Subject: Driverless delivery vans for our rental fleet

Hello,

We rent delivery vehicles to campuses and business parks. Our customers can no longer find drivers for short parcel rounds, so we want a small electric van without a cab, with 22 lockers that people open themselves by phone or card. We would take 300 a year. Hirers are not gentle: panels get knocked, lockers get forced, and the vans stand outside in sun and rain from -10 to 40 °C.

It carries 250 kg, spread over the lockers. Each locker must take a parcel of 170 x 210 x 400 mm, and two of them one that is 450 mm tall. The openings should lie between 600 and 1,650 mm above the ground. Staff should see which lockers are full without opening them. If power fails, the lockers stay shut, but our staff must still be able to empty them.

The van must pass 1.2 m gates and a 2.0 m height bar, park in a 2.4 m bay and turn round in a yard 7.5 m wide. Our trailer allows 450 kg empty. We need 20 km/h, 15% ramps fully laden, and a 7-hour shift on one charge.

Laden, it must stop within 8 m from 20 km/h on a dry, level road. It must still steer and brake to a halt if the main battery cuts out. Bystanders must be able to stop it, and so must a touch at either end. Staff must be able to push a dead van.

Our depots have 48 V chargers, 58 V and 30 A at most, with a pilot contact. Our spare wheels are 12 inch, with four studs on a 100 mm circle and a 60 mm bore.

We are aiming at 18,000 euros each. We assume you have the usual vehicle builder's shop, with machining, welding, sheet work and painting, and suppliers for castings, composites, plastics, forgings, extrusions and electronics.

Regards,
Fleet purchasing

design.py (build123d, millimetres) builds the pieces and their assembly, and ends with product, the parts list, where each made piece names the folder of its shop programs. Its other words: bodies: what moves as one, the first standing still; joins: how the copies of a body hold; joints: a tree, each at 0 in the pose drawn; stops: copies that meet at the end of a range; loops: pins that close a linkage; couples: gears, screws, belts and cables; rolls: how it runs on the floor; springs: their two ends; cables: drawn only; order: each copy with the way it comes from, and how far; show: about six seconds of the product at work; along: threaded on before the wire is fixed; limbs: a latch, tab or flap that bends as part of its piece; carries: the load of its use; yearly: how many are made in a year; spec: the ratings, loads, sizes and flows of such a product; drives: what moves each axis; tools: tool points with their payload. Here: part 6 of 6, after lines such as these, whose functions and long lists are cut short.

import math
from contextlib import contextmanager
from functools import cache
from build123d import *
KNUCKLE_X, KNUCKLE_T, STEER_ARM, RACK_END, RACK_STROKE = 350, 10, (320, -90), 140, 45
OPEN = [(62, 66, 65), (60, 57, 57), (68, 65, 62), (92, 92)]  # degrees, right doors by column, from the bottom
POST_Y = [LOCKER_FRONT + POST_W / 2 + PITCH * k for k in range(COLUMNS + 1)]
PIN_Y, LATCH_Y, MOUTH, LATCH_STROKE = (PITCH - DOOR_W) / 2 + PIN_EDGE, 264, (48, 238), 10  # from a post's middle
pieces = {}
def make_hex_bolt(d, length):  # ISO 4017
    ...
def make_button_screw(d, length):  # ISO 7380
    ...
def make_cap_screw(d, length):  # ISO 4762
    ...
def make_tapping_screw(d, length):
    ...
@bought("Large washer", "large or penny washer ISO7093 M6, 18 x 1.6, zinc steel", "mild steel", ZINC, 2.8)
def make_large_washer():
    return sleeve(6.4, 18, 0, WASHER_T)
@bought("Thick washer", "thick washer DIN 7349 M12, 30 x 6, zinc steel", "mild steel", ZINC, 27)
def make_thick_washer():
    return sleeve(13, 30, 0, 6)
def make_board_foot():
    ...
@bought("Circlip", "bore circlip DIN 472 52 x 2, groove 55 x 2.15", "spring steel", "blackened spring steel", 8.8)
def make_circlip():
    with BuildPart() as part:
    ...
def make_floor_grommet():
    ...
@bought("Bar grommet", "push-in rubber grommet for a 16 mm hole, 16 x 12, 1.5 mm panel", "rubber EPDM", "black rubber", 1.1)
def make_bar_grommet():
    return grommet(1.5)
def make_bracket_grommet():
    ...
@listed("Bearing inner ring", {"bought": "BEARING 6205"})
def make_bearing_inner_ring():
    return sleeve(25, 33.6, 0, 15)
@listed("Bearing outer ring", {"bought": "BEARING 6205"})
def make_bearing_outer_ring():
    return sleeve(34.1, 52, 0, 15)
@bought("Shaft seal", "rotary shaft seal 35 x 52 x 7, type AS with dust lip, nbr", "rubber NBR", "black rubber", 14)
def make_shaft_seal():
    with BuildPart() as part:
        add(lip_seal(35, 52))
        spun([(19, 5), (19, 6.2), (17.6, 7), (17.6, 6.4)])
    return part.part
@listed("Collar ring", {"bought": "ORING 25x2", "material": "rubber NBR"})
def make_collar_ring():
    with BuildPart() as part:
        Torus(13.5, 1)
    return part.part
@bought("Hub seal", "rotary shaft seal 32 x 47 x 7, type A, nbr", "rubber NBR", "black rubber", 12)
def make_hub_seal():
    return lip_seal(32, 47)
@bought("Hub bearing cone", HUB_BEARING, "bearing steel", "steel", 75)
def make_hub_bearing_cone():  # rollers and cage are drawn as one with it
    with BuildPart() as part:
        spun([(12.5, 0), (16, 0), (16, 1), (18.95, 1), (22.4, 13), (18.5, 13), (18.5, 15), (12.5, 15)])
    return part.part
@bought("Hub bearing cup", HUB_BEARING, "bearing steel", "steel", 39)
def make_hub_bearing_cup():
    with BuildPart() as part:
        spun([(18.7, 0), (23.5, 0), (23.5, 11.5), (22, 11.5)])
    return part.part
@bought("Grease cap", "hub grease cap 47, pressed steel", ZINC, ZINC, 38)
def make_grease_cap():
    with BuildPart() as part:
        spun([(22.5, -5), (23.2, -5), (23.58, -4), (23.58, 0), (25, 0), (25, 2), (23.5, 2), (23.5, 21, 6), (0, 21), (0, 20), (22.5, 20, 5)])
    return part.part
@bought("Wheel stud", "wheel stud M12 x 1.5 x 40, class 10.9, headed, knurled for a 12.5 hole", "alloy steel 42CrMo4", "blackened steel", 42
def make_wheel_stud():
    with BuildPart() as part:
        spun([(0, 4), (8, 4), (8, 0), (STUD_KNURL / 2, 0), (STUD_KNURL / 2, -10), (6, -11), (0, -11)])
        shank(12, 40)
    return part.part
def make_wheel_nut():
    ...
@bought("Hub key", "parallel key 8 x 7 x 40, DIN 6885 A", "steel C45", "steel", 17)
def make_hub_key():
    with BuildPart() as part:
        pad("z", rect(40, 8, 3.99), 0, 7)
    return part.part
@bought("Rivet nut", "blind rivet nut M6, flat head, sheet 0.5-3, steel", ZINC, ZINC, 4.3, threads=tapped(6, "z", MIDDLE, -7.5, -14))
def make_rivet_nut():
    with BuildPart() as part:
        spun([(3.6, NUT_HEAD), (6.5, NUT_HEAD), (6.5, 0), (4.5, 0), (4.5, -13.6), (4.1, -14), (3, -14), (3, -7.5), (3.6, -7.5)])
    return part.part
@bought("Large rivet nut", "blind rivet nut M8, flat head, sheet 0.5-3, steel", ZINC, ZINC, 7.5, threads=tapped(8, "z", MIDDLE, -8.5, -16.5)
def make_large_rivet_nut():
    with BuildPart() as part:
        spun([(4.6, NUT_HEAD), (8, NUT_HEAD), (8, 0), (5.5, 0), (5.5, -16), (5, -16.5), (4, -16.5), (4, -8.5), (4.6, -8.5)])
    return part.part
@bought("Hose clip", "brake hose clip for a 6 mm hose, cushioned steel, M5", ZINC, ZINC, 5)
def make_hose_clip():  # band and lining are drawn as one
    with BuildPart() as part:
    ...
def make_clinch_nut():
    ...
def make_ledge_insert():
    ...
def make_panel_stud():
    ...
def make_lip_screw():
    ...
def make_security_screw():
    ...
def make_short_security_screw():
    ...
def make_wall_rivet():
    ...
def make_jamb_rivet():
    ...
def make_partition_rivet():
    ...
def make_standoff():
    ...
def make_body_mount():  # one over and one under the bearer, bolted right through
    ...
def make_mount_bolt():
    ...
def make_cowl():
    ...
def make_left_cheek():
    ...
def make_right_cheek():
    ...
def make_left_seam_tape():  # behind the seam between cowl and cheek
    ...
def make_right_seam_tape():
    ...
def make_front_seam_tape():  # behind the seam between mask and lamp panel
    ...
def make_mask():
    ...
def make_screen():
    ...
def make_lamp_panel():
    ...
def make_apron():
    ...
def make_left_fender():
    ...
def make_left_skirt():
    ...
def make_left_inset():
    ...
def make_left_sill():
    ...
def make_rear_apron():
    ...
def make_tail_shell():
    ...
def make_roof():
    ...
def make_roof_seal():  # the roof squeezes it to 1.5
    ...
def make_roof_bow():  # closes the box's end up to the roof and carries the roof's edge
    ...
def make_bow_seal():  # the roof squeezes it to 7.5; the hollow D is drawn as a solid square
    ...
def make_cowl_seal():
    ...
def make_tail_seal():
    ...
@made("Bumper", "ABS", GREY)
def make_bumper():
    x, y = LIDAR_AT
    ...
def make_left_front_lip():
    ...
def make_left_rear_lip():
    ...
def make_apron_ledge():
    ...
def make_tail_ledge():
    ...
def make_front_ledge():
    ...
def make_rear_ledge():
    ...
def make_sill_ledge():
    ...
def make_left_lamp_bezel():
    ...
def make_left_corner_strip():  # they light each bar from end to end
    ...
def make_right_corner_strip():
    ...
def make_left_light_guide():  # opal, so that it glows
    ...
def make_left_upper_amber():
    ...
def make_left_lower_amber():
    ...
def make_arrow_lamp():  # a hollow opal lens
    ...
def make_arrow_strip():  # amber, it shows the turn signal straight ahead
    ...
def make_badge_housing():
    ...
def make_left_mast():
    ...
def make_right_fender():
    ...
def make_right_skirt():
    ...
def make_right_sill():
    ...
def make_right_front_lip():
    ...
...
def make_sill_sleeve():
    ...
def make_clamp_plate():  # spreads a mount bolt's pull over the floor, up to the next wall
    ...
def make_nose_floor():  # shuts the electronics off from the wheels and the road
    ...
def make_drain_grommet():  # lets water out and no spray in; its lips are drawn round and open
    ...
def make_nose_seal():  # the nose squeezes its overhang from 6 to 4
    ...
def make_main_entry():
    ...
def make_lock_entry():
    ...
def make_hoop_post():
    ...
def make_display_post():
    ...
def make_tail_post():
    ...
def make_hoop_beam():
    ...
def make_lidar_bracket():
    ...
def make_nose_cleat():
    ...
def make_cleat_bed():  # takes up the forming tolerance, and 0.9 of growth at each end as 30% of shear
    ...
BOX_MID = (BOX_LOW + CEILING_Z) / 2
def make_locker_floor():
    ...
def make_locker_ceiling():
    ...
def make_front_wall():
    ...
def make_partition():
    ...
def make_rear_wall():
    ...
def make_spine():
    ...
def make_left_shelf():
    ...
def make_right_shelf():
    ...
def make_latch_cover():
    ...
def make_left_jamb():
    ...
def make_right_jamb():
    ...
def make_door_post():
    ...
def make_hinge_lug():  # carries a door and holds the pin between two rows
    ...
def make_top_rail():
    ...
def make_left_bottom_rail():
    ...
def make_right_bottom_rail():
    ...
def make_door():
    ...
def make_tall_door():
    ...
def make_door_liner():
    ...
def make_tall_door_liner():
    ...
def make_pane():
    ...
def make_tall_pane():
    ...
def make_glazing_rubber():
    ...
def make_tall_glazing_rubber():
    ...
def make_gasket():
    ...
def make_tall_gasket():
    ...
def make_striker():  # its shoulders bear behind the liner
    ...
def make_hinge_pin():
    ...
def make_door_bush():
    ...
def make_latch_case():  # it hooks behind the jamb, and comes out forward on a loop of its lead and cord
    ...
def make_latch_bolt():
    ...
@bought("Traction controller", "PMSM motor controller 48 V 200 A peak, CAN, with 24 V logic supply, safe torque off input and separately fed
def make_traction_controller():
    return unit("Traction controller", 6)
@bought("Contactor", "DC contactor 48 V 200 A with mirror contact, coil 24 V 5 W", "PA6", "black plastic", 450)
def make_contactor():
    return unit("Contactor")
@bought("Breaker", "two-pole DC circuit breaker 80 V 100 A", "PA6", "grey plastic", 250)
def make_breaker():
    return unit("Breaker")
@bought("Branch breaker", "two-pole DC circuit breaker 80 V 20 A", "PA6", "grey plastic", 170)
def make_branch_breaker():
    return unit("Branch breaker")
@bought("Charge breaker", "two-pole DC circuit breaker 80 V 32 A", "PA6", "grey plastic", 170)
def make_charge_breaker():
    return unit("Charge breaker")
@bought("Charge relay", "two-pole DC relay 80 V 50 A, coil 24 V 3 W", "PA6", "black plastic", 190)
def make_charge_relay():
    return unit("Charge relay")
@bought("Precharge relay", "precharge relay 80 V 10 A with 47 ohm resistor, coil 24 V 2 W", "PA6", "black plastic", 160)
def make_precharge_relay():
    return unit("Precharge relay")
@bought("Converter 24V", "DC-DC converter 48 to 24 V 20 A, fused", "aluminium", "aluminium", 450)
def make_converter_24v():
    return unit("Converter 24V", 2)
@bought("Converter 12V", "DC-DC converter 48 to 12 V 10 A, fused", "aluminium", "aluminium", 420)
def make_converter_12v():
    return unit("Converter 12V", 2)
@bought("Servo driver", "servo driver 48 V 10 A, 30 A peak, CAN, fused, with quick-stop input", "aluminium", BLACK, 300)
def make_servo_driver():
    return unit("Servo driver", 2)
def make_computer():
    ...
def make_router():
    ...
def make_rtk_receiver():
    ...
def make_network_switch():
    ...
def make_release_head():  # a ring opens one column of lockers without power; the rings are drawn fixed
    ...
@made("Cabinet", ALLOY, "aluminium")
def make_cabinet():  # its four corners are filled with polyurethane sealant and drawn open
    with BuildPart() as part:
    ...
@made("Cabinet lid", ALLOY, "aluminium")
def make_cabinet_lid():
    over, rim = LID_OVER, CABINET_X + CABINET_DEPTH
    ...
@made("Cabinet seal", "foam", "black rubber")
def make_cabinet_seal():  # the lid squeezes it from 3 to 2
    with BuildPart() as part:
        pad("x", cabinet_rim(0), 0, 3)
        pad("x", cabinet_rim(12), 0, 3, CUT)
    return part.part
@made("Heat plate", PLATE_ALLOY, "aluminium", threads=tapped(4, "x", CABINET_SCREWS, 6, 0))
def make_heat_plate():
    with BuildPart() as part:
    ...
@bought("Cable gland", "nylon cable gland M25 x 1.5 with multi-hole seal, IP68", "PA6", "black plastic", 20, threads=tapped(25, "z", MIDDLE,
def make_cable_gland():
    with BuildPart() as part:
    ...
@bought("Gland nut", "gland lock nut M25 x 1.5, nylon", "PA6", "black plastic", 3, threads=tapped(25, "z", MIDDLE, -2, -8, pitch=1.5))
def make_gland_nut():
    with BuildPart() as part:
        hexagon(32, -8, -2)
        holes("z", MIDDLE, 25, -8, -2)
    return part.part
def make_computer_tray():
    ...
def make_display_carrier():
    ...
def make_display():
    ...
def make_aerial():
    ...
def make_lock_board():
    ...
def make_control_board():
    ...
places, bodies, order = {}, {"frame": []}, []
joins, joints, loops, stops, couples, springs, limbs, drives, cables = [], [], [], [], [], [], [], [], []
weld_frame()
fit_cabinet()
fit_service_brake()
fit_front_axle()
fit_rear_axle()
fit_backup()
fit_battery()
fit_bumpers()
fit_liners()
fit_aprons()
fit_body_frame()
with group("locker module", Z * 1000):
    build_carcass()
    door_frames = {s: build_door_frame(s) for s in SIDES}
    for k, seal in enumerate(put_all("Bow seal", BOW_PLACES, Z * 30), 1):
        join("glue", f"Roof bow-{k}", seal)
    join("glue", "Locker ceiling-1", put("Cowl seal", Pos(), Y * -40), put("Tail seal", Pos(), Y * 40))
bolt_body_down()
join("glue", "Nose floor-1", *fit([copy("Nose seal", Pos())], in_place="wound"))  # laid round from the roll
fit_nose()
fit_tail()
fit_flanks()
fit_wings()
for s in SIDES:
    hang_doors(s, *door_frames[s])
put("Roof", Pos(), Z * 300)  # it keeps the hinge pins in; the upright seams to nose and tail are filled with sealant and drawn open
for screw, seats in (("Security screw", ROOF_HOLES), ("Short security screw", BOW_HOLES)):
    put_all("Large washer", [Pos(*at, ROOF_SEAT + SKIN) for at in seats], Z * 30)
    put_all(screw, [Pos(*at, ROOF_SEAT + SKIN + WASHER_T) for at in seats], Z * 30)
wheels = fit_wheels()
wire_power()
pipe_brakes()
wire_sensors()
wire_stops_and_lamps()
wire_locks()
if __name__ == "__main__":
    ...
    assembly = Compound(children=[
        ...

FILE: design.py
        *[place * make_button_screw(6, 12) for place in places["Button screw 6x12"]],  # Button screw 6x12
        *[place * make_wheel_liner() for place in places["Wheel liner"]],  # Wheel liner
        *[place * make_tapping_screw(4.8, 13) for place in places["Tapping screw 4.8x13"]],  # Tapping screw 4.8x13
        *[place * make_apron() for place in places["Apron"]],  # Apron
        *[place * make_apron_ledge() for place in places["Apron ledge"]],  # Apron ledge
        *[place * make_ledge_insert() for place in places["Ledge insert"]],  # Ledge insert
        *[place * make_sonar() for place in places["Sonar"]],  # Sonar
        *[place * make_panel_stud() for place in places["Panel stud"]],  # Panel stud
        *[place * make_badge_housing() for place in places["Badge housing"]],  # Badge housing
        *[place * make_hex_bolt(6, 50) for place in places["Hex bolt 6x50"]],  # Hex bolt 6x50
        *[place * make_rear_apron() for place in places["Rear apron"]],  # Rear apron
        *[place * make_tail_ledge() for place in places["Tail ledge"]],  # Tail ledge
        *[place * make_body_mount() for place in places["Body mount"]],  # Body mount
        *[place * make_bearer_sleeve() for place in places["Bearer sleeve"]],  # Bearer sleeve
        *[place * make_body_sill() for place in places["Body sill"]],  # Body sill
        *[place * make_sill_sleeve() for place in places["Sill sleeve"]],  # Sill sleeve
        *[place * make_nose_floor() for place in places["Nose floor"]],  # Nose floor
        *[place * make_hoop_post() for place in places["Hoop post"]],  # Hoop post
        *[place * make_display_post() for place in places["Display post"]],  # Display post
        *[place * make_tail_post() for place in places["Tail post"]],  # Tail post
        *[place * make_hoop_beam() for place in places["Hoop beam"]],  # Hoop beam
        *[place * make_lidar_bracket() for place in places["Lidar bracket"]],  # Lidar bracket
        *[place * make_clamp_plate() for place in places["Clamp plate"]],  # Clamp plate
        *[place * make_main_entry() for place in places["Main entry"]],  # Main entry
        *[place * make_lock_entry() for place in places["Lock entry"]],  # Lock entry
        *[place * make_drain_grommet() for place in places["Drain grommet"]],  # Drain grommet
        *[place * make_computer_tray() for place in places["Computer tray"]],  # Computer tray
        *[place * make_button_screw(6, 20) for place in places["Button screw 6x20"]],  # Button screw 6x20
        *[place * make_computer() for place in places["Computer"]],  # Computer
        *[place * make_router() for place in places["Router"]],  # Router
        *[place * make_rtk_receiver() for place in places["RTK receiver"]],  # RTK receiver
        *[place * make_network_switch() for place in places["Network switch"]],  # Network switch
        *[place * make_release_head() for place in places["Release head"]],  # Release head
        *[place * make_standoff() for place in places["Standoff"]],  # Standoff
        *[place * make_board_foot() for place in places["Board foot"]],  # Board foot
        *[place * make_lock_board() for place in places["Lock board"]],  # Lock board
        *[place * make_control_board() for place in places["Control board"]],  # Control board
        *[place * make_button_screw(3, 6) for place in places["Button screw 3x6"]],  # Button screw 3x6
        *[place * make_display_carrier() for place in places["Display carrier"]],  # Display carrier
        *[place * make_display() for place in places["Display"]],  # Display
        *[place * make_locker_floor() for place in places["Locker floor"]],  # Locker floor
        *[place * make_front_wall() for place in places["Front wall"]],  # Front wall
        *[place * make_partition() for place in places["Partition"]],  # Partition
        *[place * make_rear_wall() for place in places["Rear wall"]],  # Rear wall
        *[place * make_spine() for place in places["Spine"]],  # Spine
        *[place * make_locker_ceiling() for place in places["Locker ceiling"]],  # Locker ceiling
        *[place * make_roof_bow() for place in places["Roof bow"]],  # Roof bow
        *[place * make_floor_grommet() for place in places["Floor grommet"]],  # Floor grommet
        *[place * make_left_shelf() for place in places["Left shelf"]],  # Left shelf
        *[place * make_partition_rivet() for place in places["Partition rivet"]],  # Partition rivet
        *[place * make_wall_rivet() for place in places["Wall rivet"]],  # Wall rivet
        *[place * make_latch_cover() for place in places["Latch cover"]],  # Latch cover
        *[place * make_right_shelf() for place in places["Right shelf"]],  # Right shelf
        *[place * make_left_jamb() for place in places["Left jamb"]],  # Left jamb
        *[place * make_door_post() for place in places["Door post"]],  # Door post
        *[place * make_left_bottom_rail() for place in places["Left bottom rail"]],  # Left bottom rail
        *[place * make_top_rail() for place in places["Top rail"]],  # Top rail
        *[place * make_hinge_lug() for place in places["Hinge lug"]],  # Hinge lug
        *[place * make_roof_seal() for place in places["Roof seal"]],  # Roof seal
        *[place * make_clinch_nut() for place in places["Clinch nut"]],  # Clinch nut
        *[place * make_gasket() for place in places["Gasket"]],  # Gasket
        *[place * make_tall_gasket() for place in places["Tall gasket"]],  # Tall gasket
        *[place * make_jamb_rivet() for place in places["Jamb rivet"]],  # Jamb rivet
        *[place * make_latch_case() for place in places["Latch case"]],  # Latch case
        *[place * make_latch_bolt() for place in places["Latch bolt"]],  # Latch bolt
        *[place * make_right_jamb() for place in places["Right jamb"]],  # Right jamb
        *[place * make_right_bottom_rail() for place in places["Right bottom rail"]],  # Right bottom rail
        *[place * make_bow_seal() for place in places["Bow seal"]],  # Bow seal
        *[place * make_cowl_seal() for place in places["Cowl seal"]],  # Cowl seal
        *[place * make_tail_seal() for place in places["Tail seal"]],  # Tail seal
        *[place * make_mount_bolt() for place in places["Mount bolt"]],  # Mount bolt
        *[place * make_nose_seal() for place in places["Nose seal"]],  # Nose seal
        *[place * make_cowl() for place in places["Cowl"]],  # Cowl
        *[place * make_left_cheek() for place in places["Left cheek"]],  # Left cheek
        *[place * make_right_cheek() for place in places["Right cheek"]],  # Right cheek
        *[place * make_mask() for place in places["Mask"]],  # Mask
        *[place * make_screen() for place in places["Screen"]],  # Screen
        *[place * make_lamp_panel() for place in places["Lamp panel"]],  # Lamp panel
        *[place * make_front_seam_tape() for place in places["Front seam tape"]],  # Front seam tape
        *[place * make_camera() for place in places["Camera"]],  # Camera
        *[place * make_arrow_strip() for place in places["Arrow strip"]],  # Arrow strip
        *[place * make_arrow_lamp() for place in places["Arrow lamp"]],  # Arrow lamp
        *[place * make_left_corner_strip() for place in places["Left corner strip"]],  # Left corner strip
        *[place * make_left_seam_tape() for place in places["Left seam tape"]],  # Left seam tape
        *[place * make_left_lamp_bezel() for place in places["Left lamp bezel"]],  # Left lamp bezel
        *[place * make_left_light_guide() for place in places["Left light guide"]],  # Left light guide
        *[place * make_left_upper_amber() for place in places["Left upper amber"]],  # Left upper amber
        *[place * make_left_lower_amber() for place in places["Left lower amber"]],  # Left lower amber
        *[place * make_cleat_bed() for place in places["Cleat bed"]],  # Cleat bed
        *[place * make_nose_cleat() for place in places["Nose cleat"]],  # Nose cleat
        *[place * make_left_mast() for place in places["Left mast"]],  # Left mast
        *[place * make_aerial() for place in places["Aerial"]],  # Aerial
        *[place * make_right_corner_strip() for place in places["Right corner strip"]],  # Right corner strip
        *[place * make_right_seam_tape() for place in places["Right seam tape"]],  # Right seam tape
        *[place * make_right_lamp_bezel() for place in places["Right lamp bezel"]],  # Right lamp bezel
        *[place * make_right_light_guide() for place in places["Right light guide"]],  # Right light guide
        *[place * make_right_upper_amber() for place in places["Right upper amber"]],  # Right upper amber
        *[place * make_right_lower_amber() for place in places["Right lower amber"]],  # Right lower amber
        *[place * make_right_mast() for place in places["Right mast"]],  # Right mast
        *[place * make_hatch() for place in places["Hatch"]],  # Hatch
        *[place * make_hatch_seal() for place in places["Hatch seal"]],  # Hatch seal
        *[place * make_filter_fan() for place in places["Filter fan"]],  # Filter fan
        *[place * make_outlet_filter() for place in places["Outlet filter"]],  # Outlet filter
        *[place * make_hatch_lock() for place in places["Hatch lock"]],  # Hatch lock
        *[place * make_hatch_lock_nut() for place in places["Hatch lock nut"]],  # Hatch lock nut
        *[place * make_security_screw() for place in places["Security screw"]],  # Security screw
        *[place * make_hatch_cam() for place in places["Hatch cam"]],  # Hatch cam
        *[place * make_card_reader() for place in places["Card reader"]],  # Card reader
        *[place * make_placard() for place in places["Placard"]],  # Placard
        *[place * make_bracket_grommet() for place in places["Bracket grommet"]],  # Bracket grommet
        *[place * make_pedestal_gasket() for place in places["Pedestal gasket"]],  # Pedestal gasket
        *[place * make_pedestal() for place in places["Pedestal"]],  # Pedestal
        *[place * make_pedestal_lid() for place in places["Pedestal lid"]],  # Pedestal lid
        *[place * make_cap_screw(5, 25) for place in places["Cap screw 5x25"]],  # Cap screw 5x25
        *[place * make_button_screw(4, 25) for place in places["Button screw 4x25"]],  # Button screw 4x25
        *[place * make_lidar_cap() for place in places["Lidar cap"]],  # Lidar cap
        *[place * make_tail_shell() for place in places["Tail shell"]],  # Tail shell
        *[place * make_tail_lamp() for place in places["Tail lamp"]],  # Tail lamp
        *[place * make_charge_inlet() for place in places["Charge inlet"]],  # Charge inlet
        *[place * make_speaker() for place in places["Speaker"]],  # Speaker
        *[place * make_stop_button_body() for place in places["Stop button body"]],  # Stop button body
        *[place * make_stop_button_head() for place in places["Stop button head"]],  # Stop button head
        *[place * make_key_switch() for place in places["Key switch"]],  # Key switch
        *[place * make_stop_button_nut() for place in places["Stop button nut"]],  # Stop button nut
        *[place * make_left_sill() for place in places["Left sill"]],  # Left sill
        *[place * make_left_inset() for place in places["Left inset"]],  # Left inset
        *[place * make_sill_ledge() for place in places["Sill ledge"]],  # Sill ledge
        *[place * make_hex_bolt(6, 30) for place in places["Hex bolt 6x30"]],  # Hex bolt 6x30
        *[place * make_right_sill() for place in places["Right sill"]],  # Right sill
        *[place * make_right_inset() for place in places["Right inset"]],  # Right inset
        *[place * make_left_fender() for place in places["Left fender"]],  # Left fender
        *[place * make_front_ledge() for place in places["Front ledge"]],  # Front ledge
        *[place * make_left_front_lip() for place in places["Left front lip"]],  # Left front lip
        *[place * make_hex_bolt(6, 55) for place in places["Hex bolt 6x55"]],  # Hex bolt 6x55
        *[place * make_lip_screw() for place in places["Lip screw"]],  # Lip screw
        *[place * make_right_fender() for place in places["Right fender"]],  # Right fender
        *[place * make_right_front_lip() for place in places["Right front lip"]],  # Right front lip
        *[place * make_left_skirt() for place in places["Left skirt"]],  # Left skirt
        *[place * make_rear_ledge() for place in places["Rear ledge"]],  # Rear ledge
        *[place * make_left_rear_lip() for place in places["Left rear lip"]],  # Left rear lip
        *[place * make_right_skirt() for place in places["Right skirt"]],  # Right skirt
        *[place * make_right_rear_lip() for place in places["Right rear lip"]],  # Right rear lip
        *[place * make_door() for place in places["Door"]],  # Door
        *[place * make_pane() for place in places["Pane"]],  # Pane
        *[place * make_glazing_rubber() for place in places["Glazing rubber"]],  # Glazing rubber
        *[place * make_striker() for place in places["Striker"]],  # Striker
        *[place * make_door_liner() for place in places["Door liner"]],  # Door liner
        *[place * make_door_bush() for place in places["Door bush"]],  # Door bush
        *[place * make_tall_door() for place in places["Tall door"]],  # Tall door
        *[place * make_tall_pane() for place in places["Tall pane"]],  # Tall pane
        *[place * make_tall_glazing_rubber() for place in places["Tall glazing rubber"]],  # Tall glazing rubber
        *[place * make_tall_door_liner() for place in places["Tall door liner"]],  # Tall door liner
        *[place * make_hinge_pin() for place in places["Hinge pin"]],  # Hinge pin
        *[place * make_roof() for place in places["Roof"]],  # Roof
        *[place * make_short_security_screw() for place in places["Short security screw"]],  # Short security screw
        *[place * make_wheel() for place in places["Wheel"]],  # Wheel
        *[place * make_tyre() for place in places["Tyre"]],  # Tyre
        *[place * make_hub_cap() for place in places["Hub cap"]],  # Hub cap
        *[place * make_wheel_cover() for place in places["Wheel cover"]],  # Wheel cover
        *[place * make_button_screw(5, 12) for place in places["Button screw 5x12"]],  # Button screw 5x12
        *[place * make_wheel_nut() for place in places["Wheel nut"]],  # Wheel nut
    ])

product = {
    "name": "Driverless delivery van with 22 lockers",
    "yearly": 300,
    "pieces": pieces,
    "bodies": bodies,
    "joins": joins,  # bushes, seals, the wheel studs' knurls and the half shafts' bearing seats are sold oversize and drawn at their nominal size
    "joints": joints,
    "stops": stops,
    "loops": loops,
    "couples": couples,
    "springs": springs,
    "limbs": limbs,
    "drives": drives,
    "rolls": {"along": [0, -1, 0], "wheels": wheels, "driven_by": "left rear wheel"},
    "tools": [{"on": "Locker floor-1", "at": [0, POST_Y[2], BOX_MID], "payload_kg": 250}],
    "carries": [{"on": ["Locker floor-1"], "newtons": 900}, {"on": [f"{side} shelf-{k}" for side in ("Left", "Right") for k in range(1, 8)], "newtons": 1550}],
    # The key switch in the tail works the pack's main relay and the backup battery's output: with it off, nothing outside the two is live.
    # 48 V, 100 A: battery (150 A fuse), breaker and contactor, on 16 mm2 leads. The precharge relay fills the controller through 47 ohm (1.1 A, 1 s) before the contactor closes.
    # 48 V, 3 x 20 A: branch breakers behind the backup battery (50 A fuse, 6 mm2), each with a 2.5 mm2 lead of its own. Brake driver 12 A peak, steering driver 19 A peak, both converters 10 A.
    # The pack feeds them through the backup battery's ideal diodes. If it trips or its fuse blows, brakes, steering, computer, radio and lamps stay on, and the van is brought to a stop.
    # 58 V, 30 A: inlet, charge relay and 32 A charge breaker, on 6 mm2. The relay closes only on a charger's pilot, so the bare pins are dead.
    # 24 V, 20 A: converter 24V. Computer, network switch and lidars 10 A; through the control board's fuses, coils, the traction controller's logic and the holding brake 2 A, fan 0.5 A, lock boards 2 A (one latch at a time).
    # 12 V, 10 A: converter 12V, through the control board, with a fuse for each socket. Display 2.5 A, lamps 2 A, speaker, router, RTK receiver, reader and sonars 2 A.
    # Traction motor, 66 A and 200 A peak, of which the pack gives 100 A at most: traction controller, 16 mm orange cable. Holding brake and motor encoder: the same controller, a 6 mm cable each.
    # Steering motor with its encoder: upper servo driver. Brake actuator with its encoder, the pressure sensor and the level switch: lower one. 7 mm orange cables.
    # Latches and door switches: eleven channels on each lock board, a 3.5 mm cable each, inside the latch covers; none crosses a hinge. Fan: control board, 4 mm cable.
    # Radio stop, stop button and both contact edges: two NC channels in series, 5 mm cables, to the control board's two force-guided stop relays; the inlet's plug contact lies in their feed.
    # Each relay holds itself, and watchdog or processor can drop both. A stop lasts until the operator gives the radio's reset, which works only if both relays have dropped.
    # The relays give RUN, which feeds the contactor's and the precharge relay's coils and the controller's torque-off input. Without RUN the brake driver applies the service brake, and only that.
    # The holding brake has a feed of its own, HOLD. The controller closes it when the encoder reads standstill, and a timer on the board cuts HOLD 5 s after RUN in any case (IEC 60204 stop category 1).
    # Steering stays powered. The board reads the stop and timer relays' NC contacts and the contactor's mirror contact, and does not start again if one has stuck.
    # Lidars: network switch. Cameras: computer, USB. Aerials: RTK receiver. Sonars, reader, display, speaker and lock boards: control board, RS-485. Battery and drivers: CAN.
    "cables": cables,
    "order": order,
    "show": [
        {"move": {"drive": 180, "steering": RACK_STROKE, "left lower wishbone": 6, "right lower wishbone": 1}, "seconds": 1.4},
        {"move": {"drive": 390, "steering": -RACK_STROKE, "left lower wishbone": 1, "right lower wishbone": 1, "left rear damper": 15, "right rear damper": 5}, "seconds": 1.7},
        {"move": {"drive": 480, "brake": 20, "steering": 0, "left lower wishbone": 0, "right lower wishbone": 0, "left rear damper": 0, "right rear damper": 0}, "seconds": 1.1},
        {"move": {f"latch {k}": LATCH_STROKE for k in (1, 12, 16)}, "seconds": 0.3},
        {"move": {"door 1": 90, "door 12": -OPEN[0][2], "door 16": -OPEN[0][1]}, "seconds": 1.4},
        {"move": {f"latch {k}": 0 for k in (1, 12, 16)}, "seconds": 0.3},
    ],
    "spec": {"grams": 410000, "volts": 48, "watts": 700, "run_hours": 7, "mates": [["Front hub-1", "PCD 100"], ["Rear hub-1", "PCD 100"]]},
}
